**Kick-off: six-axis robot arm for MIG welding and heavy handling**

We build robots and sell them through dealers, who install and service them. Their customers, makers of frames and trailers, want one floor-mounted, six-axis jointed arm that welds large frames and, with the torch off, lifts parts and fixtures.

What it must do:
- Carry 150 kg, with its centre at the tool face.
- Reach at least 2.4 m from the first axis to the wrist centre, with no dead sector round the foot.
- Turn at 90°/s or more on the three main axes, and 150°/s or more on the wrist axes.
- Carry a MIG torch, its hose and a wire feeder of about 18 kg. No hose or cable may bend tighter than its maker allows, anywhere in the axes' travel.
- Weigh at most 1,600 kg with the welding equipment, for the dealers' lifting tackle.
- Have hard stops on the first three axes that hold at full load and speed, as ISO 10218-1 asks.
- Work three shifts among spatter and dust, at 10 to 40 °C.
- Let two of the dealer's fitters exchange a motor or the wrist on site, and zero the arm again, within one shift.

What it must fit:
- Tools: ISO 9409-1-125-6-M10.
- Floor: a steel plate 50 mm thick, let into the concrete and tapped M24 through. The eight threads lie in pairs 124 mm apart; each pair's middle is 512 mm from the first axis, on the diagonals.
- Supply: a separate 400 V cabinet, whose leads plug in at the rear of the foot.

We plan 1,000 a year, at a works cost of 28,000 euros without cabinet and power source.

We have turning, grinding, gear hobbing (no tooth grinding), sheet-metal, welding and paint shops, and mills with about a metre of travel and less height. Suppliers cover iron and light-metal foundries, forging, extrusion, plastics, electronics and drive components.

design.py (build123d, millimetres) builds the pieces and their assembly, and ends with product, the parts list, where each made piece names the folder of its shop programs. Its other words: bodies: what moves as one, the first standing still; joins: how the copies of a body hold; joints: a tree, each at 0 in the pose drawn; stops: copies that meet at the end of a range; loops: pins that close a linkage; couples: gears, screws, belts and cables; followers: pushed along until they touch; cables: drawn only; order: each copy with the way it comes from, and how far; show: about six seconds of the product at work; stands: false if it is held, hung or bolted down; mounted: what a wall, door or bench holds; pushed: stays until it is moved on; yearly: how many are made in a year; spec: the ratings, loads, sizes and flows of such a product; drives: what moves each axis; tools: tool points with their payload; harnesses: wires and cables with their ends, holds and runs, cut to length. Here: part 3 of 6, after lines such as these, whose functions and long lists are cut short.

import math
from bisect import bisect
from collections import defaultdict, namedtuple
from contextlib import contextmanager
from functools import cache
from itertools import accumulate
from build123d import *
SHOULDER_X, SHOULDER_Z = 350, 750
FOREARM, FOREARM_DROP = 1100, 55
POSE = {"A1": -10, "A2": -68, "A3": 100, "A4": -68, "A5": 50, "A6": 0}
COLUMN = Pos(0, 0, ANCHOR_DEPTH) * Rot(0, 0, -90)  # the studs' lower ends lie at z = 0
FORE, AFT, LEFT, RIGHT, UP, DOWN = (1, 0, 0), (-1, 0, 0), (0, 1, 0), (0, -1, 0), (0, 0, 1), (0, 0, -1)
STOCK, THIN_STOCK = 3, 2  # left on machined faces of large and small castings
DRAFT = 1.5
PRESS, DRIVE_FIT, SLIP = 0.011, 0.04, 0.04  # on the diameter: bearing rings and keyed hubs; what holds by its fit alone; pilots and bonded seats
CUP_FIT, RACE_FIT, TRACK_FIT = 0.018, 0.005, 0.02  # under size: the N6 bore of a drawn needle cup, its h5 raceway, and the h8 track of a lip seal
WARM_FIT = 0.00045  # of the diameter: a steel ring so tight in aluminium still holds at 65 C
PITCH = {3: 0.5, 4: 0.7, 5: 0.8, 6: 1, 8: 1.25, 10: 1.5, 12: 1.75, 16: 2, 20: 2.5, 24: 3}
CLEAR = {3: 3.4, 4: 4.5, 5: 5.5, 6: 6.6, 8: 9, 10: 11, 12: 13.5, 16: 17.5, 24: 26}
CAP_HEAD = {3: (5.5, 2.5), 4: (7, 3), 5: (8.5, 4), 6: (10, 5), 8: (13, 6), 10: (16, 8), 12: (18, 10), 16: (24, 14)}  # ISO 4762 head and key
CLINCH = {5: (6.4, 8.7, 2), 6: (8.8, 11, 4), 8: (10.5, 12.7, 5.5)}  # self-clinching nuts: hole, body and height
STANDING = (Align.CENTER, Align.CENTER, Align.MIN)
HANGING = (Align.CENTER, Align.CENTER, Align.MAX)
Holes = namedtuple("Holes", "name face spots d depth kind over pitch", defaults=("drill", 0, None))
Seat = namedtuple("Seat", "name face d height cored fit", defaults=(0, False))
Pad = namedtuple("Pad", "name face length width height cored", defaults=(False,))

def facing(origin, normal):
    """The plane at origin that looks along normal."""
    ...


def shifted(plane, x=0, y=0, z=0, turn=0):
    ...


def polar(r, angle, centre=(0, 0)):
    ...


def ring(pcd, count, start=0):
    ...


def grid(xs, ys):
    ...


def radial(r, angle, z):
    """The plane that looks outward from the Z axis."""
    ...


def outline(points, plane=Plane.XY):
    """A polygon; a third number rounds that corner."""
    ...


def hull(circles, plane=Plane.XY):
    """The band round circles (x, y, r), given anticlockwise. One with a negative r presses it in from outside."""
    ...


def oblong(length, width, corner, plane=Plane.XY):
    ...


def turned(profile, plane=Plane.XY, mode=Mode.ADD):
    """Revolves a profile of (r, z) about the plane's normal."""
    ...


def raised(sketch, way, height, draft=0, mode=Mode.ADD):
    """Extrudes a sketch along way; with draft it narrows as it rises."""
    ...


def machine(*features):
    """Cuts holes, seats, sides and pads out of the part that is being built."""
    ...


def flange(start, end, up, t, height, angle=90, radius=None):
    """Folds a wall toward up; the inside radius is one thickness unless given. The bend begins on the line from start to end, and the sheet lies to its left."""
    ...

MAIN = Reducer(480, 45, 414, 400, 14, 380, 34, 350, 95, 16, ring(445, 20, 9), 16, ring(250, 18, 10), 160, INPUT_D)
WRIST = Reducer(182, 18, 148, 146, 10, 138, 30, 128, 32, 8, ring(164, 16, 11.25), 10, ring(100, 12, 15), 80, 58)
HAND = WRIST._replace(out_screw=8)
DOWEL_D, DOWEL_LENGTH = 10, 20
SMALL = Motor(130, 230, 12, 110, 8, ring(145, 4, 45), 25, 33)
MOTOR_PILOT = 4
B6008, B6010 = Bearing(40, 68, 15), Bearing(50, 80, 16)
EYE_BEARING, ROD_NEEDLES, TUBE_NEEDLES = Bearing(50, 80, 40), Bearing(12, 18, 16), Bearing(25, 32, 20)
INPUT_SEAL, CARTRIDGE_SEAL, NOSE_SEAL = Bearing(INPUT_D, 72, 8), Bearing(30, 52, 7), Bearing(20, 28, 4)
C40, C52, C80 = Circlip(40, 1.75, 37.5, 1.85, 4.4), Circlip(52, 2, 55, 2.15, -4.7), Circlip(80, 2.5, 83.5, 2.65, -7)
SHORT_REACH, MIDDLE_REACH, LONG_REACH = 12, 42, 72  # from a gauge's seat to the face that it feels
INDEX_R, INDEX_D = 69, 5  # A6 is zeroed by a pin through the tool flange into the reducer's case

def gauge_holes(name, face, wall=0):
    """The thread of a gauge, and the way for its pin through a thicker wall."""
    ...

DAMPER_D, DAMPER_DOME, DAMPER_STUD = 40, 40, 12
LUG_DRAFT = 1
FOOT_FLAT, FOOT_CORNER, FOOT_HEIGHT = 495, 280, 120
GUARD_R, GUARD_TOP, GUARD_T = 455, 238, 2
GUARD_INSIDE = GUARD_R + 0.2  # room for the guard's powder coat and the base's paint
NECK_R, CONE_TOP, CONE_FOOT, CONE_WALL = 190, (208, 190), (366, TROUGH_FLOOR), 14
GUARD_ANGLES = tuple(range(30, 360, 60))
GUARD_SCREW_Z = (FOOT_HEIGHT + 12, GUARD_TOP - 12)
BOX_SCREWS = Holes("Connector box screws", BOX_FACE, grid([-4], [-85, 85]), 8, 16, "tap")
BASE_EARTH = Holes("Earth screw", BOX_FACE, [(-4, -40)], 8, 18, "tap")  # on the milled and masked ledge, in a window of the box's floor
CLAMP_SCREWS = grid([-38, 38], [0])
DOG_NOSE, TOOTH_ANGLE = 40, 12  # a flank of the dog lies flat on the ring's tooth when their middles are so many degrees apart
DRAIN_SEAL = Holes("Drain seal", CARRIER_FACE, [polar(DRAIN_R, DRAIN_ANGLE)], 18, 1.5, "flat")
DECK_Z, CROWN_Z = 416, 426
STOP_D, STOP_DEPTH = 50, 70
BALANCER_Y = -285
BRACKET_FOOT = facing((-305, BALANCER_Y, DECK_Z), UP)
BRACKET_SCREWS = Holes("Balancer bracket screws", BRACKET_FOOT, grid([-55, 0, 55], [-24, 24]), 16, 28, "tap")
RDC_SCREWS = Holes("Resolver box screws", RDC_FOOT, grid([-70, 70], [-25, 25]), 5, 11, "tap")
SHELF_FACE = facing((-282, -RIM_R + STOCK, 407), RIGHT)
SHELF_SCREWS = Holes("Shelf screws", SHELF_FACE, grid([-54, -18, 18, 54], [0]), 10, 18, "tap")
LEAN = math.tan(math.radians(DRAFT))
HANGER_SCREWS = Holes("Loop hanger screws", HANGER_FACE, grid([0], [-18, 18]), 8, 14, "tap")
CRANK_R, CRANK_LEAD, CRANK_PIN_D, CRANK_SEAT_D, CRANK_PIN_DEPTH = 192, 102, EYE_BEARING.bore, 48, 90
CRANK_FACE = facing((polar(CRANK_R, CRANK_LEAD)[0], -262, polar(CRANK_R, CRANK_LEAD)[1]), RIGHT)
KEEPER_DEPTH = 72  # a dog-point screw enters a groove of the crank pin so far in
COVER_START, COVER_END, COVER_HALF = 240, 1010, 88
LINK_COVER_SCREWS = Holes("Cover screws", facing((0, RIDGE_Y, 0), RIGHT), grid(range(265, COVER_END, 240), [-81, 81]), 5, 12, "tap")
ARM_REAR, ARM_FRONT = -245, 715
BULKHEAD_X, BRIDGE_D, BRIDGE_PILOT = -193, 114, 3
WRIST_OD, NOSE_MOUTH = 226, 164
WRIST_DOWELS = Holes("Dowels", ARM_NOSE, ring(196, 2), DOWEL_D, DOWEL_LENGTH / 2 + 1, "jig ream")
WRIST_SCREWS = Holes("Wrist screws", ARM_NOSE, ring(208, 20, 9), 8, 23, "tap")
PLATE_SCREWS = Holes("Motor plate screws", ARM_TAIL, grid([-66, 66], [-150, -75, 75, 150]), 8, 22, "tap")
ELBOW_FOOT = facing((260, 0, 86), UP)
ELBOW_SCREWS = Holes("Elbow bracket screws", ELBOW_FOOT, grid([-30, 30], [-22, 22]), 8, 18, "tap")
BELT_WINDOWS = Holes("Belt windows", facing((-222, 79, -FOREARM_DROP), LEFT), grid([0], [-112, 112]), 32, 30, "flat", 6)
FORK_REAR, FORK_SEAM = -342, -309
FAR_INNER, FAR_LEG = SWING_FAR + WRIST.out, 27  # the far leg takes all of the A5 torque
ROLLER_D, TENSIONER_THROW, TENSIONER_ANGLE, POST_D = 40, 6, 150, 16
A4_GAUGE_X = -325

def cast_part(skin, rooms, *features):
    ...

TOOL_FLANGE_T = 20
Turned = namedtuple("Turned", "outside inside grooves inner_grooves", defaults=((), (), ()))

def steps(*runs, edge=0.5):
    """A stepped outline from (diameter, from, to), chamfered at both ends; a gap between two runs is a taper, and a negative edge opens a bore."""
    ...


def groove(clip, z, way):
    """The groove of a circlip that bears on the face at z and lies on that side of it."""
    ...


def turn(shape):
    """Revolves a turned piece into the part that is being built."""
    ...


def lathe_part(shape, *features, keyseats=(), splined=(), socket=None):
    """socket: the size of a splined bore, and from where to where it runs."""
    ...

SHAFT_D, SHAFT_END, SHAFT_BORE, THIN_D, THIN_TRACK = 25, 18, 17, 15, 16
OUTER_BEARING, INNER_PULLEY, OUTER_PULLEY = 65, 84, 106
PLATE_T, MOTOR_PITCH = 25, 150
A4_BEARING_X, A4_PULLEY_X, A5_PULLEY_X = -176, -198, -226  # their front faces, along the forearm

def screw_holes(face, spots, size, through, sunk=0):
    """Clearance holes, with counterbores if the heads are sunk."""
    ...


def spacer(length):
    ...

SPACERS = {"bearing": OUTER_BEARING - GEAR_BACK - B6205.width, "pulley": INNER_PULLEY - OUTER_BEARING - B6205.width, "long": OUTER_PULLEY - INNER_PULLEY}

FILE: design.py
# The spacer between two bearings is pressed on oil-tight, and is the track of their cartridge's seal.
BEARING_SPACER = Turned(steps((CARTRIDGE_SEAL.bore - TRACK_FIT, 0, SPACERS["bearing"]), edge=0.8), steps((SHAFT_D, 0, SPACERS["bearing"]), edge=-0.5))


def make_bearing_spacer():
    return lathe_part(BEARING_SPACER)


def make_pulley_spacer():
    return lathe_part(spacer(SPACERS["pulley"]))


def make_long_spacer():
    return lathe_part(spacer(SPACERS["long"]))


TENSIONER_LENGTH = OUTER_PULLEY - INNER_PULLEY
TENSIONER_POST = Turned(steps((POST_D, 0, TENSIONER_LENGTH), edge=0.3), steps((8.4, 0, TENSIONER_LENGTH), edge=-0.3))


def make_tensioner_post():
    return lathe_part(TENSIONER_POST)


# A bridge stands in a pilot of the motor plate, astride the two pulleys, and holds the A4 shaft's bearing; z runs forward from the plate
BRIDGE_SPAN, BRIDGE_RISE, BRIDGE_CLIP = 78, A4_PULLEY_X + 2 - ARM_REAR, A4_BEARING_X - ARM_REAR
BRIDGE_FOOT, BRIDGE_TOP = facing((0, 0, -BRIDGE_PILOT), DOWN), BRIDGE_CLIP + 8
BEARING_BRIDGE = Turned(steps((BRIDGE_D - SLIP, -BRIDGE_PILOT, BRIDGE_TOP)),
                        steps((74, -BRIDGE_PILOT, BRIDGE_CLIP - B6010.width), (round(B6010.od * (1 - WARM_FIT), 2), BRIDGE_CLIP - B6010.width, BRIDGE_TOP), edge=-0.5),
                        (), [groove(C80, BRIDGE_CLIP, 1)])
BRIDGE_SCREWS = Holes("Bridge screws", BRIDGE_FOOT, grid([-47, 47], [-11, 11]), 6, 12, "tap")
BRIDGE_CUTS = [Pad("Way for the belts", shifted(BRIDGE_FOOT, z=-BRIDGE_PILOT - BRIDGE_RISE, turn=90), 226, BRIDGE_SPAN, BRIDGE_PILOT + BRIDGE_RISE), BRIDGE_SCREWS]


def make_bearing_bridge():
    return lathe_part(BEARING_BRIDGE, *BRIDGE_CUTS)


# The motor plate closes the belt chamber; z = 0 lies on the forearm, and z runs aft.
PLATE_HALF_WIDTH, PLATE_HALF_HEIGHT, PLATE_CORNER = 79, 221, 34
LUG_HALF, LUG_TOP, STAY_HEIGHT = 15, 254, 241
PLATE_OUTLINE = [(-PLATE_HALF_WIDTH, -PLATE_HALF_HEIGHT, PLATE_CORNER), (PLATE_HALF_WIDTH, -PLATE_HALF_HEIGHT, PLATE_CORNER), (PLATE_HALF_WIDTH, PLATE_HALF_HEIGHT, PLATE_CORNER),
                 (LUG_HALF, PLATE_HALF_HEIGHT, 10), (LUG_HALF, LUG_TOP, 4), (-LUG_HALF, LUG_TOP, 4), (-LUG_HALF, PLATE_HALF_HEIGHT, 10), (-PLATE_HALF_WIDTH, PLATE_HALF_HEIGHT, PLATE_CORNER)]
MOTOR_SPOTS = {"A4": MOTOR_PITCH, "A5": -MOTOR_PITCH, "A6": 0}
PLATE_BACK, BRIDGE_SUNK = Plane.XY.offset(PLATE_T), 6.5
BELT_TAKE_UP = 2.5  # the A4 and A5 motors slide so far in their slotted flanges: inward to take the belt on, outward to tension it
PLATE_OUTER = [*(Seat(f"{axis} motor opening", shifted(Plane.XY, 0, y, -0.5), SMALL.pilot + 2 * BELT_TAKE_UP, PLATE_T + 0.5, 0, True) for axis, y in MOTOR_SPOTS.items() if y),
               Seat("A6 motor pilot", PLATE_BACK.offset(-MOTOR_PILOT - 1), SMALL.pilot, MOTOR_PILOT + 1, 0, True), Seat("Coupling bore", Plane.XY.offset(-0.5), 62, PLATE_T - MOTOR_PILOT),
               Holes("Motor screws", PLATE_BACK, [(u, y + v) for y in MOTOR_SPOTS.values() for u, v in SMALL.holes], SMALL.screw, 16, "tap"),
               *screw_holes(PLATE_BACK.offset(-MOTOR_PILOT - 1), BRIDGE_SCREWS.spots, BRIDGE_SCREWS.d, PLATE_T - MOTOR_PILOT - 1 - BRIDGE_PILOT, BRIDGE_SUNK),
               *screw_holes(PLATE_BACK, PLATE_SCREWS.spots, 8, PLATE_T, 9)]
PLATE_INNER = [Seat("Bridge pilot", facing((0, 0, BRIDGE_PILOT), DOWN), BRIDGE_D, BRIDGE_PILOT, 0, True),
               Seat("A5 shaft bearing", facing((0, 0, BRIDGE_PILOT + B6008.width), DOWN), round(B6008.od * (1 - WARM_FIT), 2), B6008.width, 0, True)]
PLATE_STAY = Holes("Rail stay", facing((LUG_HALF, STAY_HEIGHT, PLATE_T / 2), FORE), [(0, 0)], CLEAR[8], 2 * LUG_HALF + 1)


def make_motor_plate():
    with BuildPart() as plate:
        raised(outline(PLATE_OUTLINE), UP, PLATE_T)
        machine(*PLATE_OUTER, *PLATE_INNER, PLATE_STAY)
    return plate.part


# The wrist housing stands on the forearm's nose, z forward.
A4_CARRIER_Z = FOREARM + FORK_REAR - WRIST.out - ARM_FRONT
HOUSING_LENGTH, HOUSING_GRIP = FOREARM + FORK_SEAM - 1.5 - ARM_FRONT, 14
WRIST_HOUSING = Turned([*steps((NOSE_MOUTH - 6, -6, 0), (WRIST_OD, 0, 31))[:-2], (WRIST_OD, 28), (211, 42), (204, HOUSING_LENGTH - 1), (202, HOUSING_LENGTH)],
                       steps((INPUT_SEAL.od, -6, 2), (60, 2, A4_CARRIER_Z), (WRIST.carrier, A4_CARRIER_Z, A4_CARRIER_Z + 3), (WRIST.od + 4, A4_CARRIER_Z + 3, HOUSING_LENGTH), edge=-0.8))
HOUSING_CUTS = [*screw_holes(Plane.XY.offset(HOUSING_LENGTH), WRIST_SCREWS.spots, 8, HOUSING_LENGTH, HOUSING_LENGTH - HOUSING_GRIP),
                *screw_holes(Plane.XY.offset(A4_CARRIER_Z), WRIST.out_holes, WRIST.out_screw, A4_CARRIER_Z + 6)]
HOUSING_GAUGE = gauge_holes("A4", radial(WRIST.od / 2 + SHORT_REACH, 270, FOREARM + A4_GAUGE_X - ARM_FRONT))
HOUSING_DOWELS = WRIST_DOWELS._replace(face=facing((0, 0, 0), DOWN), d=DOWEL_D + 0.02)


def make_wrist_housing():
    return lathe_part(WRIST_HOUSING, *HOUSING_CUTS, HOUSING_DOWELS, *HOUSING_GAUGE)


CAP_T = 5
A5_CAP = Turned(steps((WRIST.spigot - SLIP, -FAR_LEG - 3, 0), (126, 0, CAP_T), (78, CAP_T, CAP_T + 6), edge=1))
CAP_CUTS = screw_holes(Plane.XY.offset(CAP_T), WRIST.out_holes, WRIST.out_screw, CAP_T)


def make_a5_cap():
    return lathe_part(A5_CAP, *CAP_CUTS)


CLAMP_RING_T = 5


def make_clamp_ring():
    """Spreads the force of the A4 or A5 carrier screws over the aluminium, at 80 MPa"""
    with BuildPart() as washer:
        with BuildSketch():
            Circle(62)
            Circle(39.5, mode=Mode.SUBTRACT)
            with Locations(*WRIST.out_holes):
                Circle(WRIST.out_screw / 2 + 0.25, mode=Mode.SUBTRACT)
        extrude(amount=CLAMP_RING_T)
    return washer.part


# Tool flange to ISO 9409-1-125-6-M10: 160 h8, recess 80 H7, locating hole 10 H7. Its face is z = 0.
FLANGE_OD, FLANGE_PCD, FLANGE_RECESS = 160, 125, 80
TOOL_FLANGE = Turned(steps((WRIST.spigot - SLIP, -TOOL_FLANGE_T - 3, -TOOL_FLANGE_T), (FLANGE_OD, -TOOL_FLANGE_T, 0), edge=1),
                     [(0, -TOOL_FLANGE_T - 3), (0, 0)])
TOOL_SCREWS = Holes("Tool screws", Plane.XY, ring(FLANGE_PCD, 6, 30), 10, 14.5, "tap")
TOOL_DOWEL = Holes("Locating hole", Plane.XY, [(FLANGE_PCD / 2, 0)], DOWEL_D, 11, "ream")
INDEX_SPOT = (-INDEX_R, 0)
FLANGE_CUTS = [Seat("Centring recess", Plane.XY.offset(-8), FLANGE_RECESS, 8, 0, True), *screw_holes(Plane.XY, HAND.out_holes, HAND.out_screw, TOOL_FLANGE_T, 8.5), TOOL_SCREWS, TOOL_DOWEL,
               Holes("Mastering hole", Plane.XY, [INDEX_SPOT], INDEX_D, TOOL_FLANGE_T + 1, "ream")]


def make_tool_flange():
    return lathe_part(TOOL_FLANGE, *FLANGE_CUTS)


# ---------------------------------------------------------------- end stops
# Its damper's 80 kN bend the A2 pin to 420 MPa, and its buffer's 50 kN the A3 pin to 170; the quenched and tempered bar yields at 650.
STOP_LENGTHS = {"A2": 86, "A3": 58}


def stop_pin(length):
    return Turned(steps((STOP_D + DRIVE_FIT, -STOP_DEPTH, length), edge=1.5))


def puller_thread(d, z):
    return Holes("Puller thread", Plane.XY.offset(z), [(0, 0)], d, 1.5 * d, "tap")


def make_a2_stop_pin():
    return lathe_part(stop_pin(STOP_LENGTHS["A2"]), puller_thread(12, STOP_LENGTHS["A2"]))


def make_a3_stop_pin():
    return lathe_part(stop_pin(STOP_LENGTHS["A3"]), puller_thread(12, STOP_LENGTHS["A3"]))


# A1 turns more than once round, so its stop trails: a dog under the column drags the tooth of a loose ring round the base's neck, until that meets a damper
HOOP_T, TRAIL_T, TRAIL_BORE, TRAIL_OD, TOOTH_R = 52, 60, 2 * NECK_R + 0.8, 418, 255
DOG_INNER, DOG_T, DOG_LENGTH, DOG_FOOT, DOG_HEIGHT, DOG_RELIEF = 208, 45, 120, 20, 57, 5
TRAIL_FACE = facing((0, 0, 0), DOWN)
TRAIL_SOLE, TOOTH_SOLE = Seat("Sole", TRAIL_FACE, TRAIL_OD + 20, STOCK, TRAIL_BORE - 2 * STOCK), Pad("Sole of the tooth", shifted(TRAIL_FACE, TOOTH_R - 16, turn=90), 170, 52, STOCK)
TRAIL_SEAT = Seat("Bore", TRAIL_FACE.offset(-HOOP_T - 0.5), TRAIL_BORE, HOOP_T + 0.5, TRAIL_SOLE.cored, True)
TRAIL_HOLES = Holes("Tooling holes", TRAIL_FACE, ring(400, 8, 22.5), CLEAR[6], HOOP_T + 1, over=STOCK)  # they hold it on the mill, and are later filled with grease
DOG_SCREWS = (MAIN.case_holes[0], MAIN.case_holes[-1])
DOG_CUTS = [*(Pad("Shoulder", shifted(Plane.XY, DOG_INNER + DOG_T / 2, side * (DOG_NOSE / 2 + 30), DOG_FOOT), 150, 60, DOG_HEIGHT - DOG_FOOT) for side in (-1, 1)),
            Pad("Way for the hoop", shifted(Plane.XY, DOG_INNER + DOG_RELIEF - 30, 0, DOG_FOOT, 90), 150, 60, DOG_HEIGHT - DOG_FOOT),
            *screw_holes(Plane.XY.offset(DOG_FOOT), DOG_SCREWS, MAIN.screw, DOG_FOOT)]


def trailing_ring_casting():
    inner, outer, low = TRAIL_BORE / 2 - STOCK, TRAIL_OD / 2, Plane.XY.offset(-STOCK)
    tooth = [polar(DOG_NOSE / 2 - 0.35, side * (TOOTH_ANGLE - 90), polar(r, side * TOOTH_ANGLE)) for side in (-1, 1) for r in (TOOTH_R, NECK_R + 8)[::side]]
    with BuildPart() as hoop:
        raised(outline(tooth, low), UP, TRAIL_T + STOCK, LUG_DRAFT)
        turned([(0, HOOP_T), (outer + 2, HOOP_T, 2.5), (outer + 3, TRAIL_T + 1), (0, TRAIL_T + 1)], mode=Mode.SUBTRACT)  # room for the reducer's case
        turned([(inner, 0), (outer, 0), (outer - 1, HOOP_T + STOCK), (inner + 1, HOOP_T + STOCK)], low)
    return hoop.part


def make_trailing_ring():
    return cast_part(trailing_ring_casting(), [], TRAIL_SOLE, TOOTH_SOLE, TRAIL_SEAT, TRAIL_HOLES)


def make_a1_stop_dog():
    with BuildPart() as dog:
        with Locations((DOG_INNER + DOG_T / 2, 0, 0)):
            Box(DOG_T, DOG_LENGTH, DOG_HEIGHT, align=STANDING)
        machine(*DOG_CUTS)
    return dog.part


# ---------------------------------------------------------------- balancer
# Oil on the rod side, at 85 to 126 bar from two nitrogen accumulators (148 in a quick stroke), pulls 22 to 33 kN: up to 6.1 kN m about A2.
# That leaves 3.0 kN m at most to the A2 drive, in any pose, empty or with the rated load.
PIVOT = Vector(-450, BALANCER_Y, 580)
CYLINDER_BORE, CYLINDER_OD, ROD_D, PIVOT_D = 70, 80, 40, 40
BLOCK, TIE_SQUARE, PISTON_LENGTH = 96, 35, 40
CHEEK_GAP, CHEEK_T, FOOT_T = 98, 26, 32


def crank_pin_at(a2):
    u, v = polar(CRANK_R, CRANK_LEAD - a2)
    return Vector(SHOULDER_X + u, BALANCER_Y, SHOULDER_Z + v)


def balancer_length(a2):
    return (crank_pin_at(a2) - PIVOT).length


# The balancer's frame: z along the cylinder from the rear pivot, x to the robot's left, y up.
BALANCER = COLUMN * Plane(PIVOT, x_dir=LEFT, z_dir=crank_pin_at(POSE["A2"]) - PIVOT).location
# The piston stays 6 off the foot with the link upright, 50 off the head at the end of the A2 range, and 6 off it with the crash damper used up.
TUBE_START, TUBE_LENGTH, TUBE_SOCKET, TIE_LENGTH = 62, 310, 8, 397
HEAD_START, HEAD_T = TUBE_START + TUBE_LENGTH - TUBE_SOCKET, 70
EYE_R, EYE_WIDTH, EYE_NECK = 56, 44, 96
ROD_LENGTH = 422
TIE_SPOTS = grid([-TIE_SQUARE, TIE_SQUARE], [-TIE_SQUARE, TIE_SQUARE])
BLOCK_FRONT = Plane.XY.offset(TUBE_START + TUBE_SOCKET)
BLOCK_TAIL = 42
BLOCK_FACE_CUTS = [Seat("Tube socket", Plane.XY.offset(TUBE_START), CYLINDER_OD, TUBE_SOCKET, 0, True), Holes("Tie rods", BLOCK_FRONT, TIE_SPOTS, 12, 24, "tap"),
                   Holes("Vent", Plane.XY.offset(TUBE_START), [(0, -28)], 6, 16)]
BLOCK_SIDE_CUTS = [Seat("Bush bore", facing((-BLOCK / 2 - 0.5, 0, 0), FORE), PIVOT_D + 4, BLOCK + 0.5, 0, True)]
BLOCK_VENT = Holes("Vent", facing((0, -BLOCK / 2, TUBE_START - 13), RIGHT), [(0, 0)], 4, 20)


def make_balancer_foot():
    with BuildPart() as foot:
        with Locations(BLOCK_FRONT):
            Box(BLOCK, BLOCK, TUBE_START + TUBE_SOCKET + BLOCK_TAIL, align=HANGING)
        machine(*BLOCK_FACE_CUTS, *BLOCK_SIDE_CUTS, BLOCK_VENT)
    return foot.part


CYLINDER_TUBE = Turned(steps((CYLINDER_OD - 0.1, 0, 10), (CYLINDER_OD, 10, TUBE_LENGTH - 10), (CYLINDER_OD - 0.1, TUBE_LENGTH - 10, TUBE_LENGTH)),
                       [(CYLINDER_BORE, 0), (CYLINDER_BORE, TUBE_LENGTH)], [(76.8, TUBE_LENGTH - 5.15, TUBE_LENGTH - 2.5)])


def make_cylinder_tube():
    return lathe_part(CYLINDER_TUBE)


ACCUMULATOR_SPOTS = grid([-50, 50], [100])
HEAD_OUTLINE = [(-50, -50, 14), (50, -50, 14), (50, 50, 20), (76, 74, 14), (76, 128, 14), (-76, 128, 14), (-76, 74, 14), (-50, 50, 20)]
GLAND_D, GLAND_SHOULDER, GALLERY_Z = 60, 34, 18
HEAD_REAR = facing((0, 0, 0), DOWN)
HEAD_FACES = [Pad("Face", shifted(facing((0, 39, z), way), turn=90), 295, 170, STOCK) for z, way in ((0, DOWN), (HEAD_T, UP))]
HEAD_CUTS = [Seat("Tube socket", HEAD_REAR.offset(-TUBE_SOCKET), CYLINDER_OD, TUBE_SOCKET, 0, True), Seat("Oil chamber", HEAD_REAR.offset(-GLAND_SHOULDER), 67, GLAND_SHOULDER - TUBE_SOCKET),
             Seat("Gland bore", HEAD_REAR.offset(-HEAD_T - 0.5), GLAND_D, HEAD_T + 0.5 - GLAND_SHOULDER, 0, True), Holes("Tie rods", HEAD_REAR, TIE_SPOTS, 12.5, HEAD_T + 1),
             Holes("Accumulator ports", HEAD_REAR, [(x, -y) for x, y in ACCUMULATOR_SPOTS], 24, 25, "tap", 0, 1.5)]
HEAD_GALLERIES = [Holes("Riser", facing((0, 128, GALLERY_Z), LEFT), [(0, 0)], 10, 100), Holes("Cross gallery", facing((-76, 100, GALLERY_Z), AFT), [(0, 0)], 10, 122),
                  Holes("Filling port", facing((0, 128, GALLERY_Z), LEFT), [(0, 0)], 16, 13, "tap", 0, 1.5), Holes("Gauge port", facing((-76, 100, GALLERY_Z), AFT), [(0, 0)], 12, 11, "tap", 0, 1.5)]


def balancer_head_casting():
    return raised(outline(HEAD_OUTLINE, Plane.XY.offset(-STOCK)), UP, HEAD_T + 2 * STOCK, 1)


def make_balancer_head():
    return cast_part(balancer_head_casting(), [], *HEAD_FACES, *HEAD_CUTS, *HEAD_GALLERIES)


GLAND_BORE, WIPER_Z = ROD_D + 0.08, 29  # pressing the gland in closes it by 0.025, which leaves 0.07 round the chromed rod
GLAND = Turned(steps((66, -6, 0), (GLAND_D + DRIVE_FIT, 0, HEAD_T - GLAND_SHOULDER)), steps((GLAND_BORE, -6, HEAD_T - GLAND_SHOULDER), edge=-1), [(56.8, 6, 8.65)],
               [(50, 12, 20), (48, WIPER_Z, WIPER_Z + 4)])
ROD_THREAD, RELIEF_D, RELIEF = 24, 19.6, 6
ROD_NECK, NECK_LENGTH, ROD_TAIL, ROD_NOSE = 28, 8, 39, 34  # an O-ring on the neck keeps the oil out of the thread
PISTON = Turned(steps((CYLINDER_BORE - 0.1, 0, PISTON_LENGTH), edge=1),
                steps((ROD_THREAD - PITCH[ROD_THREAD], 0, PISTON_LENGTH - NECK_LENGTH - 1), (ROD_NECK, PISTON_LENGTH - NECK_LENGTH - 1, PISTON_LENGTH), edge=-1), [(60, 16, 23.5)])
PISTON_THREAD = Holes("Rod thread", Plane.XY.offset(PISTON_LENGTH), [(0, 0)], ROD_THREAD, PISTON_LENGTH + 7, "tap")
PISTON_ROD = Turned([(ROD_THREAD - 4, -ROD_TAIL), (ROD_THREAD, 2 - ROD_TAIL), (ROD_THREAD, -NECK_LENGTH), (ROD_NECK - SLIP, -NECK_LENGTH), (ROD_NECK - SLIP, 0),
                     *steps((ROD_D - 0.05, 0, ROD_LENGTH), edge=1.5), (ROD_THREAD, ROD_LENGTH), (ROD_THREAD, ROD_LENGTH + ROD_NOSE - 2), (ROD_THREAD - 4, ROD_LENGTH + ROD_NOSE)], (),
                    [(RELIEF_D, -NECK_LENGTH - RELIEF, -NECK_LENGTH), (ROD_NECK - 3.2, -5.5, -2.85), (RELIEF_D, ROD_LENGTH, ROD_LENGTH + RELIEF)])


def make_rod_gland():
    return lathe_part(GLAND)


def make_piston():
    return lathe_part(PISTON, PISTON_THREAD)


def make_piston_rod():
    return lathe_part(PISTON_ROD)


EYE_OUTLINE = [(0, 0, EYE_R), (6 - STOCK - EYE_NECK, 20, 6), (6 - STOCK - EYE_NECK, -20, 6)]
EYE_SIDES = [Pad("Side", facing((-20, 0, z), way), 270, 126, STOCK) for z, way in ((0, DOWN), (EYE_WIDTH, UP))]
EYE_SHOULDER = (EYE_WIDTH - EYE_BEARING.width) / 2  # it lies toward the link, so the eye can't leave its bearing
EYE_BORES = [Seat("Bearing seat", Plane.XY.offset(EYE_SHOULDER), EYE_BEARING.od - 2 * PRESS, EYE_WIDTH - EYE_SHOULDER, 0, True), Seat("Shoulder", Plane.XY.offset(-0.5), 73, EYE_SHOULDER + 0.5)]
EYE_THREAD = Holes("Rod thread", facing((-EYE_NECK, 0, EYE_WIDTH / 2), AFT), [(0, 0)], ROD_THREAD, 40, "tap")
EYE_END = Pad("Rod seat", EYE_THREAD.face, 180, 70, STOCK)


def rod_eye_casting():
    return raised(hull(EYE_OUTLINE, Plane.XY.offset(-STOCK)), UP, EYE_WIDTH + 2 * STOCK, 1)


def make_rod_eye():
    return cast_part(rod_eye_casting(), [], *EYE_SIDES, EYE_END, *EYE_BORES, EYE_THREAD)


EYE_WASHER = CRANK_FACE.origin.Y - BALANCER_Y - EYE_BEARING.width / 2
RETAINER_Z, RETAINER_T, KEEPER_GROOVE = EYE_WASHER + EYE_BEARING.width, 5, CRANK_SEAT_D - 8
# The fit presses with 79 MPa, and the balancer's greatest pull takes 62 off it at the mouth.
# The eye's bearing slides on by hand (g6). The pin ends 0.5 short, so that the retainer clamps the inner ring.
CRANK_PIN = Turned(steps((CRANK_SEAT_D + 0.06, -CRANK_PIN_DEPTH, 0), (CRANK_PIN_D - 0.02, 0, RETAINER_Z - 0.5), edge=1), (), [(KEEPER_GROOVE, -KEEPER_DEPTH - 4, -KEEPER_DEPTH + 4)])
RETAINER_SCREW = Holes("Retainer screw", Plane.XY.offset(CRANK_PIN.outside[-1][1]), [(0, 0)], 12, 28, "tap")
CHEEK_OUTER = CHEEK_GAP / 2 + CHEEK_T
PIVOT_PIN = Turned(steps((PIVOT_D - 0.05, -CHEEK_OUTER - 7, CHEEK_OUTER + 7), edge=1), (), [groove(C40, side * CHEEK_OUTER, side) for side in (-1, 1)])


def make_crank_pin():
    return lathe_part(CRANK_PIN, RETAINER_SCREW)


def make_eye_retainer():
    with BuildPart() as disc:
        with BuildSketch():
            Circle(CRANK_PIN_D / 2 + 4.5)
            Circle(RETAINER_SCREW.d / 2 + 0.25, mode=Mode.SUBTRACT)
        extrude(amount=RETAINER_T)
    return disc.part


def make_pivot_pin():
    return lathe_part(PIVOT_PIN)


# The balancer's fork is bolted onto the tail, to keep the column within the mill's travel
PIVOT_X, PIVOT_Z = PIVOT.X - BRACKET_FOOT.origin.X, PIVOT.Z - DECK_Z
BRACKET_SOLE = [Pad("Sole", facing((-55, 0, 0), DOWN), 400, 200, STOCK)]

BRACKET_TOP = [Holes("Screw seats", Plane.XY.offset(FOOT_T + 2), BRACKET_SCREWS.spots, 28, 2, "flat", 2), *screw_holes(Plane.XY.offset(FOOT_T), BRACKET_SCREWS.spots, 16, FOOT_T + 1)]
CHEEK_FACES = [facing((PIVOT_X, side * CHEEK_OUTER, PIVOT_Z), (0, side, 0)) for side in (1, -1)]
BRACKET_SIDES = [[Seat("Circlip face", face, 64, 5), Seat("Pin bore", face.offset(-CHEEK_T - 3), PIVOT_D, CHEEK_T + 3, 0, True)] for face in CHEEK_FACES]


@cache
def balancer_bracket_casting():
    side = [(85, -STOCK), (84, FOOT_T + 22, 10), (PIVOT_X + 15, PIVOT_Z + 56, 46), (PIVOT_X - 46, PIVOT_Z + 30, 40), (PIVOT_X - 52, -STOCK)]
    half = [(CHEEK_OUTER + 6, -STOCK), (CHEEK_OUTER + 0.5, PIVOT_Z + 60), (CHEEK_GAP / 2 + 2.5, PIVOT_Z + 60), (CHEEK_GAP / 2 - 1.5, FOOT_T + 2, 8)]
    with BuildPart() as bracket:
        raised(outline(side, Plane.XZ.offset(-100)), RIGHT, 200)
        raised(outline([*half, *[(-y, z, *r) for y, z, *r in half[::-1]]], Plane.YZ.offset(100)), AFT, 400, mode=Mode.INTERSECT)
    return bracket.part


def make_balancer_bracket():
    with BuildPart() as bracket:
        add(balancer_bracket_casting())
        machine(*BRACKET_SOLE, *BRACKET_TOP, *BRACKET_SIDES[0], *BRACKET_SIDES[1])
    return bracket.part


# ---------------------------------------------------------------- base guard and connector box
GUARD_GAP = 4
GUARD_NOTCH = (110, 146, 212)  # width, from and to, where the cables enter from the connector box
RING_SECTION = [(449, 215), (GUARD_R, 215), (GUARD_R, GUARD_TOP), (485, GUARD_TOP), (485, 256), (479, 256), (479, 264), (485, 264), (485, 285), (476, 294), (402, 294),
                (402, 290), (474, 290), (481, 283), (481, 268), (475, 268), (475, 252), (481, 252), (481, 242), (449, 242)]
RING_SCREWS = [Holes("Guard screw", radial(GUARD_R, a, GUARD_SCREW_Z[1]), [(0, 0)], 6, 9, "tap", 1) for a in GUARD_ANGLES[:3]]
RING_VENTS = [Holes("Vents", Plane.XY.offset(294), [polar(425, a) for a in (60, 120)], 10, 5), *(Holes("Vent", radial(486, a, 277), [(0, 0)], 10, 6) for a in GUARD_ANGLES[:3])]


def make_cable_guard():
    """One half; the other is the same, upside down. They go on from the sides, once the cables are laid."""
    width, low, high = GUARD_NOTCH
    with BuildPart() as guard:
        turned([(GUARD_INSIDE, FOOT_HEIGHT), (GUARD_INSIDE + GUARD_T, FOOT_HEIGHT), (GUARD_INSIDE + GUARD_T, GUARD_TOP), (GUARD_INSIDE, GUARD_TOP)])
        split(bisect_by=facing((0, GUARD_GAP / 2, 0), LEFT))
        raised(oblong(width, high - low, 12, facing((20 - GUARD_R, 0, (low + high) / 2), AFT)), AFT, 30, mode=Mode.SUBTRACT)
        machine(*(Holes("Screw hole", radial(GUARD_R + 3, a, z), [(0, 0)], CLEAR[6], 5) for a in GUARD_ANGLES[:3] for z in GUARD_SCREW_Z))
    return guard.part


def make_guard_ring():
    with BuildPart() as hoop:
        revolve(outline(RING_SECTION, Plane.XZ), Axis.Z, 180)  # two halves
        machine(*RING_SCREWS, *RING_VENTS)
    return hoop.part


SHEET = 3
BOX_FRONT, BOX_REAR, BOX_HALF, BOX_HEIGHT = 14, -170, 110, 108
LID_SCREWS = Holes("Lid screws", Plane.XY.offset(BOX_HEIGHT), grid([-140, -15], [-BOX_HALF - 22, BOX_HALF + 22]), CLINCH[5][0], SHEET + 1)
BOX_WALL = facing((BOX_REAR - 2 * SHEET, 0, 58), AFT)
SOCKET_HOLES = {"motor": (-35, 50), "data": (55, 25)}


def make_connector_box():
    with BuildPart() as box:
        raised(outline([(BOX_REAR, -BOX_HALF), (BOX_FRONT, -BOX_HALF), (BOX_FRONT, BOX_HALF), (BOX_REAR, BOX_HALF)]), UP, SHEET)
        flange((BOX_REAR, BOX_HALF - 2, SHEET), (BOX_REAR, 2 - BOX_HALF, SHEET), UP, SHEET, BOX_HEIGHT - SHEET - 0.5)
        for side in (1, -1):
            ends = (BOX_FRONT, BOX_REAR + 2)[::side]
            flange(*((x, side * BOX_HALF, SHEET) for x in ends), UP, SHEET, BOX_HEIGHT - 3 * SHEET)
            flange(*((x, side * (BOX_HALF + 2 * SHEET), BOX_HEIGHT - 2 * SHEET) for x in ends[::-1]), (0, side, 0), SHEET, 26)
        raised(oblong(22, 64, 8, shifted(shifted(Plane.XY, *BASE_EARTH.spots[0]), 0, 20)), UP, SHEET, mode=Mode.SUBTRACT)
        machine(*screw_holes(Plane.XY.offset(SHEET), BOX_SCREWS.spots, 8, SHEET), LID_SCREWS,
                *(Holes("Socket hole", BOX_WALL, [(y, 0)], d + 0.5, SHEET + 1, "flat") for y, d in SOCKET_HOLES.values()))
    return box.part


def make_connector_lid():
    with BuildPart() as lid:
        raised(oblong(BOX_FRONT - BOX_REAR + 2 * SHEET, 2 * BOX_HALF + 64, 6, shifted(Plane.XY, (BOX_FRONT + BOX_REAR) / 2 - SHEET)), UP, SHEET)
        machine(*screw_holes(Plane.XY.offset(SHEET), LID_SCREWS.spots, 5, SHEET))
    return lid.part


def make_link_cover():
    with BuildPart() as cover:
        raised(oblong(COVER_END - COVER_START, 2 * COVER_HALF + 2, 10, shifted(Plane.XY, (COVER_START + COVER_END) / 2)), UP, SHEET)
        machine(*screw_holes(Plane.XY.offset(SHEET), LINK_COVER_SCREWS.spots, 5, SHEET))
    return cover.part


# ---------------------------------------------------------------- brackets of 5 mm steel
PLATE = 5
SHELF_TOP, SHELF_REACH, SHELF_REAR, SHELF_FRONT, SHELF_SKIRT, SHELF_BEND = 590 - SHELF_FACE.origin.Z, 350, -72, 457, 80, 10
FEEDER_AT = Pos(67, -245, 0) * Rot(0, 0, 7)
FEEDER_SCREWS = grid([-65, 270], [-70, 70])
SHELF_WALL, SHELF_HEEL, GUSSET_X = SHELF_TOP + 22, 58, 36  # each gusset stands between two screws, and bears on the lower edge of the seat


def make_feeder_shelf():
    """Its top is z = 0, and the wall that is screwed to the column's tail ends at y = 0."""
    inner, outer, t = -SHELF_BEND - PLATE, -SHELF_REACH, PLATE
    with BuildPart() as shelf:
        raised(outline([(SHELF_REAR, outer + 5, 20), (8, outer + 5), (8, outer), (SHELF_FRONT, outer), (SHELF_FRONT, inner), (SHELF_REAR, inner)]), DOWN, t)
        flange((SHELF_REAR + 3, inner, -t), (SHELF_FRONT - 3, inner, -t), DOWN, t, SHELF_WALL, radius=SHELF_BEND)
        raised(outline([(SHELF_HEEL, -SHELF_WALL - 12), (SHELF_FRONT, -SHELF_WALL - 12), (SHELF_FRONT, -SHELF_SKIRT - t), (240, -SHELF_SKIRT - t, 150)], Plane.XZ), RIGHT, t, mode=Mode.SUBTRACT)
        flange((SHELF_FRONT - 3, outer, -t), (12, outer, -t), DOWN, t, SHELF_SKIRT, radius=SHELF_BEND)
        flange((SHELF_FRONT, inner - 3, -t), (SHELF_FRONT, outer + 3, -t), DOWN, t, SHELF_SKIRT, radius=SHELF_BEND)
        feet = [tuple((FEEDER_AT * Pos(spot)).position)[:2] for spot in FEEDER_SCREWS]
        machine(*screw_holes(Plane.XY, feet, 8, t), *screw_holes(facing((0, 0, -SHELF_TOP), LEFT), SHELF_SCREWS.spots, 10, t))
    return shelf.part


def make_shelf_gusset():
    """Welded under the shelf: x runs out from the wall, and y down from the top"""
    reach, corner = SHELF_REACH - 20, SHELF_BEND + 4
    with BuildPart() as gusset:
        raised(outline([(corner, 0), (reach, 0), (reach, 30, 6), (30, SHELF_WALL - 2, 6), (0, SHELF_WALL - 2), (0, corner)]), UP, PLATE)
    return gusset.part


HANGER_DROP, HANGER_WALL, HANGER_TILT = 140, -38, 20  # the clamp aims the cables down into their loop
HANGER_CLAMP = Holes("Clamp screws", Plane((HANGER_WALL - PLATE, 0, HANGER_DROP - 50), x_dir=(0, *polar(1, 90 + HANGER_TILT)), z_dir=FORE), CLAMP_SCREWS, CLINCH[8][0], PLATE + 1)


def make_loop_hanger():
    with BuildPart() as hanger:
        raised(outline([(HANGER_WALL, -33), (16, -33, 8), (16, 33, 8), (HANGER_WALL, 33)]), UP, PLATE)
        flange((HANGER_WALL, 33, PLATE), (HANGER_WALL, -33, PLATE), UP, PLATE, HANGER_DROP)
        machine(*screw_holes(Plane.XY.offset(PLATE), HANGER_SCREWS.spots, 8, PLATE), HANGER_CLAMP)
    return hanger.part


# The hose rail: x along it from its rear end, z = 0 on its top, its web at y = 0.
RAIL_Y, RAIL_LENGTH, RAIL_WIDTH, RAIL_WEB, RAIL_T = 116, 670, 46, 30, 4
RAIL = Pos(-350, RAIL_Y, 300) * Rot(0, 14.5, 0)
STAY_AT = Vector(ARM_REAR - PLATE_T / 2, LUG_HALF, STAY_HEIGHT - FOREARM_DROP)
RAIL_FIXINGS = [Vector(STAY_AT.X, RAIL_Y, STAY_AT.Z), Vector(215, RAIL_Y, 122)]
RAIL_HOLES = [tuple((RAIL.inverse() * Pos(p)).position)[::2] for p in RAIL_FIXINGS]
GUIDE_SPOTS = [(285, 28), (645, 28)]
TAB_X, TAB_Y, TAB_WIDTH, TAB_ANGLE = 60, -140, 110, 25  # the tab that aims the conduits down toward the link
TAB = facing((TAB_X, TAB_Y - PLATE * math.tan(math.radians(TAB_ANGLE / 2)), 0), (0, *polar(1, 90 + TAB_ANGLE))).offset(PLATE)
# Each conduit ends in a holder that is turned on its screw and tilted in its knuckle: the thin one follows the tab's slope, the thick one dips into its U.
Holder = namedtuple("Holder", "bore height x turn tilt")
ELBOW_HOLDERS = {"thin": Holder(35, 58, -36, 0, 0), "thick": Holder(48, 58, 30, 40, 18)}
HOLDER_SCREWS = Holes("Holder screws", TAB, [(holder.x, -24) for holder in ELBOW_HOLDERS.values()], CLEAR[8], PLATE + 1)
ELBOW_RAIL = Holes("Rail screw", facing(RAIL_FIXINGS[1] - ELBOW_FOOT.origin, LEFT), [(0, 0)], CLINCH[8][0], PLATE + 1)
RAIL_STAY = Turned(steps((20, 0, 32), (25, 32, 44), (20, 44, RAIL_Y - LUG_HALF)))
STAY_THREADS = [Holes("Screw", facing((0, 0, z), way), [(0, 0)], 8, 20, "tap") for z, way in ((0, DOWN), (RAIL_Y - LUG_HALF, UP))]


def make_elbow_bracket():
    edge, rear, front = RAIL_Y - 2 * PLATE, TAB_X - TAB_WIDTH / 2, TAB_X + TAB_WIDTH / 2
    with BuildPart() as bracket:
        raised(outline([(-62, -40, 20), (rear, -90, 10), (rear, TAB_Y), (front, TAB_Y), (front, -70, 20), (45, -20, 20), (45, 45, 20), (-20, edge - 12, 10), (-20, edge),
                        (-62, edge)]), UP, PLATE)
        flange((front, TAB_Y, 0), (rear, TAB_Y, 0), DOWN, PLATE, 40, TAB_ANGLE)
        flange((-20, edge, PLATE), (-62, edge, PLATE), UP, PLATE, 45)
        machine(*screw_holes(Plane.XY.offset(PLATE), ELBOW_SCREWS.spots, 8, PLATE), HOLDER_SCREWS, ELBOW_RAIL)
    return bracket.part


# The torch hose is tied at the bottom of the thick conduit's U. A stay behind the conduit takes its weight off the motor cables
HOSE_D, STAY_TIP, STAY_TIP_WIDTH = 32, (140, -340), 20


def make_hose_stay():
    (left, y), (right, _) = HOLDER_SCREWS.spots
    (x, tip), half = STAY_TIP, STAY_TIP_WIDTH / 2
    with BuildPart() as stay:
        raised(outline([(left - 13, y + 13, 8), (left - 13, y - 13, 8), (right - 25, y - 13, 30), (x - half, tip + 25, 60), (x - half, tip - 10, 9), (x + half, tip - 10, 9),
                        (x + half, tip + 28, 60), (right + 14, y + 13, 8)]), UP, PLATE)
        with BuildSketch(), Locations(STAY_TIP):  # the slot for the tie
            SlotOverall(10, 8, rotation=90)
        extrude(amount=PLATE, mode=Mode.SUBTRACT)
        machine(*screw_holes(Plane.XY.offset(PLATE), HOLDER_SCREWS.spots, 8, PLATE))
    return stay.part


def make_hose_rail():
    (xa, za), (xb, zb) = RAIL_HOLES
    web = [(-1, 1), (-1, -RAIL_WEB), (xa - 60, -RAIL_WEB), (xa - 15, za - 15, 8), (xa + 15, za - 15, 8), (xa + 45, -RAIL_WEB), (xb - 50, -RAIL_WEB), (xb - 15, zb - 14, 8),
           (xb + 15, zb - 14, 8), (xb + 40, -RAIL_WEB), (RAIL_LENGTH + 1, -RAIL_WEB), (RAIL_LENGTH + 1, 1)]
    with BuildPart() as rail:
        raised(outline([(0, 2 * RAIL_T), (RAIL_LENGTH, 2 * RAIL_T), (RAIL_LENGTH, RAIL_WIDTH, 6), (0, RAIL_WIDTH, 6)]), DOWN, RAIL_T)
        flange((RAIL_LENGTH, 2 * RAIL_T, -RAIL_T), (0, 2 * RAIL_T, -RAIL_T), DOWN, RAIL_T, 110)
        raised(outline(web, Plane.XZ.offset(1)), LEFT, RAIL_WIDTH + 2, mode=Mode.INTERSECT)
        flange((0, RAIL_WIDTH - 7, 0), (0, 3 * RAIL_T, 0), UP, RAIL_T, 28)
        machine(*screw_holes(Plane.XY, [(x, GUIDE_SPOTS[0][1]) for x in range(45, RAIL_LENGTH, 120)], 8, RAIL_T), *screw_holes(Plane.XZ, RAIL_HOLES, 8, RAIL_T))
    return rail.part


def make_rail_stay():
    return lathe_part(RAIL_STAY, *STAY_THREADS)


# ---------------------------------------------------------------- resolver box and board
RDC_LENGTH, RDC_WIDTH, RDC_HEIGHT, RDC_WALL = 240, 150, 52, 6
BOARD_LENGTH, BOARD_WIDTH, BOARD_T, BOARD_Y, BOARD_Z = 204, 76, 1.6, -24, 20
BOARD_SCREWS = Holes("Board screws", Plane.XY.offset(BOARD_Z), grid([-96, 0, 96], [BOARD_Y - 32, BOARD_Y + 14]), 3, 9, "tap")
RDC_LID_SCREWS = Holes("Lid screws", Plane.XY.offset(RDC_HEIGHT), grid([-112, 112], [-67, 67]), 4, 12, "tap")
PORT_PITCH = 28
RDC_PORTS = Holes("Cable glands", facing((0, RDC_WIDTH / 2 - 27 * LEAN, 27), (0, 1, -LEAN)), [(k * PORT_PITCH, 0) for k in range(-3, 4)], 16, 10, "tap", 3, 1.5)
RDC_UNDER = [Pad("Sole", facing((0, 0, 0), DOWN), RDC_LENGTH + 110, RDC_WIDTH + 30, THIN_STOCK)]
RDC_INSIDE = [Pad("Lid face", Plane.XY.offset(RDC_HEIGHT), RDC_LENGTH + 110, RDC_WIDTH + 30, THIN_STOCK), RDC_LID_SCREWS,
              Holes("Board seats", Plane.XY.offset(BOARD_Z + THIN_STOCK), BOARD_SCREWS.spots, 12, THIN_STOCK, "flat", 1),
              *screw_holes(Plane.XY.offset(RDC_WALL + 1), RDC_SCREWS.spots, 5, RDC_WALL + 1, 1)]


@cache
def resolver_box_casting():
    """Its outside and its hollow."""
    rim = Plane.XY.offset(RDC_HEIGHT + THIN_STOCK)
    x, y = RDC_LENGTH / 2 - RDC_WALL + 0.5, RDC_WIDTH / 2 - RDC_WALL + 0.5
    corner = [(x, y - 9, 3), (x - 9, y - 9, 5), (x - 9, y, 3)]
    plan = [(sx * u, sy * v, r) for sx, sy in ((1, 1), (-1, 1), (-1, -1), (1, -1)) for u, v, r in corner[::sx * sy]]
    with BuildPart() as skin:
        raised(oblong(RDC_LENGTH, RDC_WIDTH, 8, rim), DOWN, RDC_HEIGHT + 2 * THIN_STOCK, DRAFT)
    with BuildPart() as room:
        raised(outline(plan, rim.offset(20)), DOWN, RDC_HEIGHT + THIN_STOCK - RDC_WALL + 19, DRAFT)
        with Locations(Plane.XY.offset(RDC_WALL)), Locations(*BOARD_SCREWS.spots):
            Cone(5, 4, BOARD_Z + THIN_STOCK - RDC_WALL, align=STANDING, mode=Mode.SUBTRACT)
    return skin.part, room.part


def make_resolver_box():
    skin, room = resolver_box_casting()
    return cast_part(skin, [room], *RDC_UNDER, *RDC_INSIDE, BOARD_SCREWS, RDC_PORTS)


def make_resolver_lid():
    with BuildPart() as lid:
        raised(oblong(RDC_LENGTH, RDC_WIDTH, 8), UP, SHEET)
        machine(*screw_holes(Plane.XY.offset(SHEET), RDC_LID_SCREWS.spots, 4, SHEET))
    return lid.part


def make_resolver_board():
    with BuildPart() as board:
        with BuildSketch():
            with Locations((0, BOARD_Y)):
                Rectangle(BOARD_LENGTH, BOARD_WIDTH)
            with Locations(*BOARD_SCREWS.spots):
                Circle(1.6, mode=Mode.SUBTRACT)
        extrude(amount=BOARD_T)
    return board.part


# ---------------------------------------------------------------- torch mount, z along A6 from the tool flange
ADAPTER_T, INSULATOR_LENGTH, SENSOR_LENGTH = 18, 58, 62
INSULATOR_HOLES, SENSOR_HOLES, BRACKET_HOLES = ring(62, 4, 45), ring(36, 4), ring(30, 4, 45)
TORCH_ADAPTER = Turned(steps((FLANGE_RECESS - SLIP, -6, 0), (FLANGE_OD, 0, ADAPTER_T), edge=1))
ADAPTER_FRONT = screw_holes(Plane.XY.offset(ADAPTER_T), TOOL_SCREWS.spots, 10, ADAPTER_T, 10)
ADAPTER_BACK = [*screw_holes(facing((0, 0, -6), DOWN), INSULATOR_HOLES, 6, ADAPTER_T + 6, 7), TOOL_DOWEL._replace(face=facing((0, 0, 0), DOWN)),
                Holes("Way for the mastering pin", facing((0, 0, 0), DOWN), [INDEX_SPOT], INDEX_D + 1, ADAPTER_T + 1)]
INSULATOR = Turned([(93, 0), (94, 0.5), (94, 18), (58, 36), (58, INSULATOR_LENGTH - 0.5), (57, INSULATOR_LENGTH)])
WASHER_SEATS, WASHER_T = Holes("Washer seats", facing((0, 0, 0), DOWN), SENSOR_HOLES, 13, 39, "flat"), 1.6
INSULATOR_CUTS = [Holes("Adapter screws", facing((0, 0, 0), DOWN), INSULATOR_HOLES, 6, 16, "tap"), WASHER_SEATS, *screw_holes(facing((0, 0, 0), DOWN), SENSOR_HOLES, 6, INSULATOR_LENGTH)]


def make_torch_adapter():
    return lathe_part(TORCH_ADAPTER, *ADAPTER_FRONT, *ADAPTER_BACK)


def make_torch_insulator():
    return lathe_part(INSULATOR, *INSULATOR_CUTS)


# The bracket reaches forward, so that the torch's tail and hose pass the fork with A5 at either end of its range.
TORCH_D, TORCH_OFFSET, TORCH_SLANT, JAW_HEIGHT, JAW_GAP = 42, 76, 40, 26, 0.5
JAW_WIDTH, JAW_LENGTH = 66, 30
JAW_HOLES = grid([-27, 27], [0])
JAW_FACE = Plane((-96, JAW_HEIGHT + JAW_GAP - TORCH_OFFSET, 50), x_dir=(polar(1, TORCH_SLANT)[0], 0, -polar(1, TORCH_SLANT)[1]), z_dir=RIGHT)
JAW_SCREWS = Holes("Clamp screws", JAW_FACE, JAW_HOLES, CLINCH[6][0], PLATE + 1)
JAW_CUTS = screw_holes(Plane.XY.offset(JAW_HEIGHT), JAW_HOLES, 6, JAW_HEIGHT)
JAW_SEAT = Seat("Torch seat", facing((0, -JAW_LENGTH / 2 - 0.5, JAW_HEIGHT + JAW_GAP), LEFT), TORCH_D, JAW_LENGTH + 0.5)


def make_torch_bracket():
    edge = JAW_FACE.origin.Y + 2 * PLATE
    with BuildPart() as bracket:
        raised(outline([(-25, edge), (25, edge), (25, 25, 20), (-25, 25, 20)]), UP, PLATE)
        flange((-25, edge, PLATE), (25, edge, PLATE), UP, PLATE, 12)
        raised(outline([(25, 13), (25, 24, 6), (-112, 88, 10), (-138, 64, 10), (-77, 13, 10)], Plane.XZ.offset(-JAW_FACE.origin.Y)), LEFT, PLATE)
        machine(*screw_holes(Plane.XY.offset(PLATE), BRACKET_HOLES, 5, PLATE), JAW_SCREWS)
    return bracket.part


def make_torch_jaw():
    with BuildPart() as jaw:
        Box(JAW_WIDTH, JAW_LENGTH, JAW_HEIGHT, align=STANDING)
        machine(JAW_SEAT, *JAW_CUTS)
    return jaw.part


# ---------------------------------------------------------------- bought parts, modelled by their outsides
def revolved(profile):
    with BuildPart() as part:
        turned(profile)
    return part.part


def sleeve(bore, od, length):
    return revolved([(bore / 2, 0), (od / 2, 0), (od / 2, length), (bore / 2, length)])


def hexagon(across, z):
    with BuildSketch(Plane.XY.offset(z)) as sketch:
        RegularPolygon(across / 2, 6, major_radius=False)
    return sketch.sketch


@cache
def cap_screw(d, length):
    head, key = CAP_HEAD[d]
    with BuildPart() as screw:
        turned([(0, -length), (d / 2 - 0.6, -length), (d / 2, 0.6 - length), (d / 2, 0), (head / 2, 0), (head / 2, 0.9 * d), (head / 2 - 0.1 * d, d), (0, d)])
        raised(hexagon(key, d), DOWN, 0.55 * d, mode=Mode.SUBTRACT)
    return screw.part


def make_bracket_bolt():
    with BuildPart() as bolt:
        turned([(0, -55), (7, -55), (8, -54), (8, 0), (0, 0)])
        raised(hexagon(24, 0), UP, 10)
    return bolt.part


def clinch_nut(d):
    hole, od, height = CLINCH[d]
    return revolved([(d / 2, -1.4), (hole / 2, -1.4), (hole / 2, 0), (od / 2, 0), (od / 2, height), (d / 2, height)])


def make_set_screw():
    with BuildPart() as screw:
        turn(Turned(steps((SET_SCREW, -SET_SCREW_LENGTH, 0))))
        raised(hexagon(2.5, 0), DOWN, 3, mode=Mode.SUBTRACT)
    return screw.part


def make_keeper_screw():
    with BuildPart() as screw:
        turn(Turned(steps((7, -25, -20), (10, -20, 0))))
        raised(hexagon(5, 0), DOWN, 5, mode=Mode.SUBTRACT)
    return screw.part


def nut(d, across, height):
    with BuildPart() as part:
        raised(hexagon(across, 0), UP, height)
        turned([(d / 2, 0), (across / 2, 0), (0.58 * across, 0.1 * height), (0.58 * across, 0.9 * height), (across / 2, height), (d / 2, height)], mode=Mode.INTERSECT)
    return part.part


def pin(d, low, high):
    return lathe_part(Turned(steps((d, low, high))))


def o_ring(seat):
    """Cord 2, in a groove 1.6 deep under a bore of that diameter."""
    with BuildPart() as part:
        Torus(seat / 2 - 0.6, 1)
    return part.part


def cup_seal(bore, od):
    """A U-cup whose lips, toward -z, stand 0.3 proud."""
    r, s = bore / 2, od / 2
    return revolved([(r - 0.3, 0), (r + 1.3, 0), ((r + s) / 2, 3), (s - 1.3, 0), (s + 0.3, 0), (s, 7), (r, 7)])


def make_rod_wiper():
    r = ROD_D / 2
    return revolved([(r + 1, 0), (r + 4, 0), (r + 4, 4), (r + 2, 4), (r + 1.5, 2.5), (r + 0.7, 4), (r - 0.3, 4)])


def make_drain_seal():
    with BuildPart() as seal:
        Torus(DRAIN_SEAL.d / 2 - 1, 1)
    return seal.part


def crash_damper(size):
    r, body = DAMPER_D / 2, size.body
    with BuildPart() as damper:
        with BuildSketch(Plane.XZ):
            with BuildLine():
                dome = CenterArc((0, body + size.stroke - DAMPER_DOME), DAMPER_DOME, 90, -22)
                Polyline(dome @ 1, ((dome @ 1).X, body), (r, body), (r, 0), (DAMPER_STUD / 2, 0), (DAMPER_STUD / 2, -18), (0, -18), dome @ 0)
            make_face()
        revolve(axis=Axis.Z)
    return damper.part


def buffer_block(size, holes, grip):
    """Polyurethane on a steel back."""
    with BuildPart() as block:
        raised(oblong(*size[:2], 4), UP, size[2])
        machine(*screw_holes(Plane.XY.offset(size[2]), holes.spots, holes.d, size[2], size[2] - grip))
    return block.part


def make_window_cap():
    r = BELT_WINDOWS.d / 2
    return revolved([(0, 0), (r - 2, 0), (r - 2, -10), (r - 0.8, -10), (r, -8), (r, 0), (r + 2.5, 0), (r + 2.5, 2.5, 1.5), (0, 2.5)])


def circlip(clip):
    with BuildPart() as part:
        r = clip.groove / 2
        turned([(r, 0), (r + clip.band, 0), (r + clip.band, clip.t), (r, clip.t)])
        with Locations((-r, 0, 0)):
            Box(12, clip.d / 6, 10, mode=Mode.SUBTRACT)
    return part.part


def parallel_key(size):
    with BuildPart() as key:
        with BuildSketch():
            SlotOverall(size.length, size.width)
        extrude(amount=size.height)
    return key.part


def raceway(size, play=0):
    """The inner ring's outside, with the groove that the balls run in."""
    wall, w = (size.od - size.bore) / 2, size.width
    land = size.bore / 2 + 0.33 * wall + play
    return [(land, 0.3 * w + play), (land - 0.13 * wall, 0.36 * w + play), (land - 0.13 * wall, 0.64 * w - play), (land, 0.7 * w - play)]


def inner_ring(size):
    r, race = size.bore / 2, raceway(size)
    return revolved([(r, 0, 0.6), (race[0][0], 0), *race, (race[0][0], size.width), (r, size.width, 0.6)])


def outer_ring(size):
    """With balls, cage and seals, which stand back from its faces."""
    r, w, race = size.od / 2, size.width, raceway(size, 0.03)[::-1]
    land = r - 0.15 * (size.od - size.bore)
    return revolved([(land, 0), (r, 0, 0.6), (r, w, 0.6), (land, w), (land, w - 0.5), (race[0][0], w - 0.5), *race, (race[0][0], 0.5), (land, 0.5)])


def lip_seal(size, oversize=0):
    r, h, w = size.bore / 2, (size.od + oversize - size.bore) / 2, size.width
    return revolved([(r + a * h, b * w) for a, b in ((0.2, 0), (1, 0), (1, 1), (0.75, 1), (0.72, 0.3), (0.3, 0.3), (0.3, 0.95), (0.18, 0.95), (0, 0.72))])
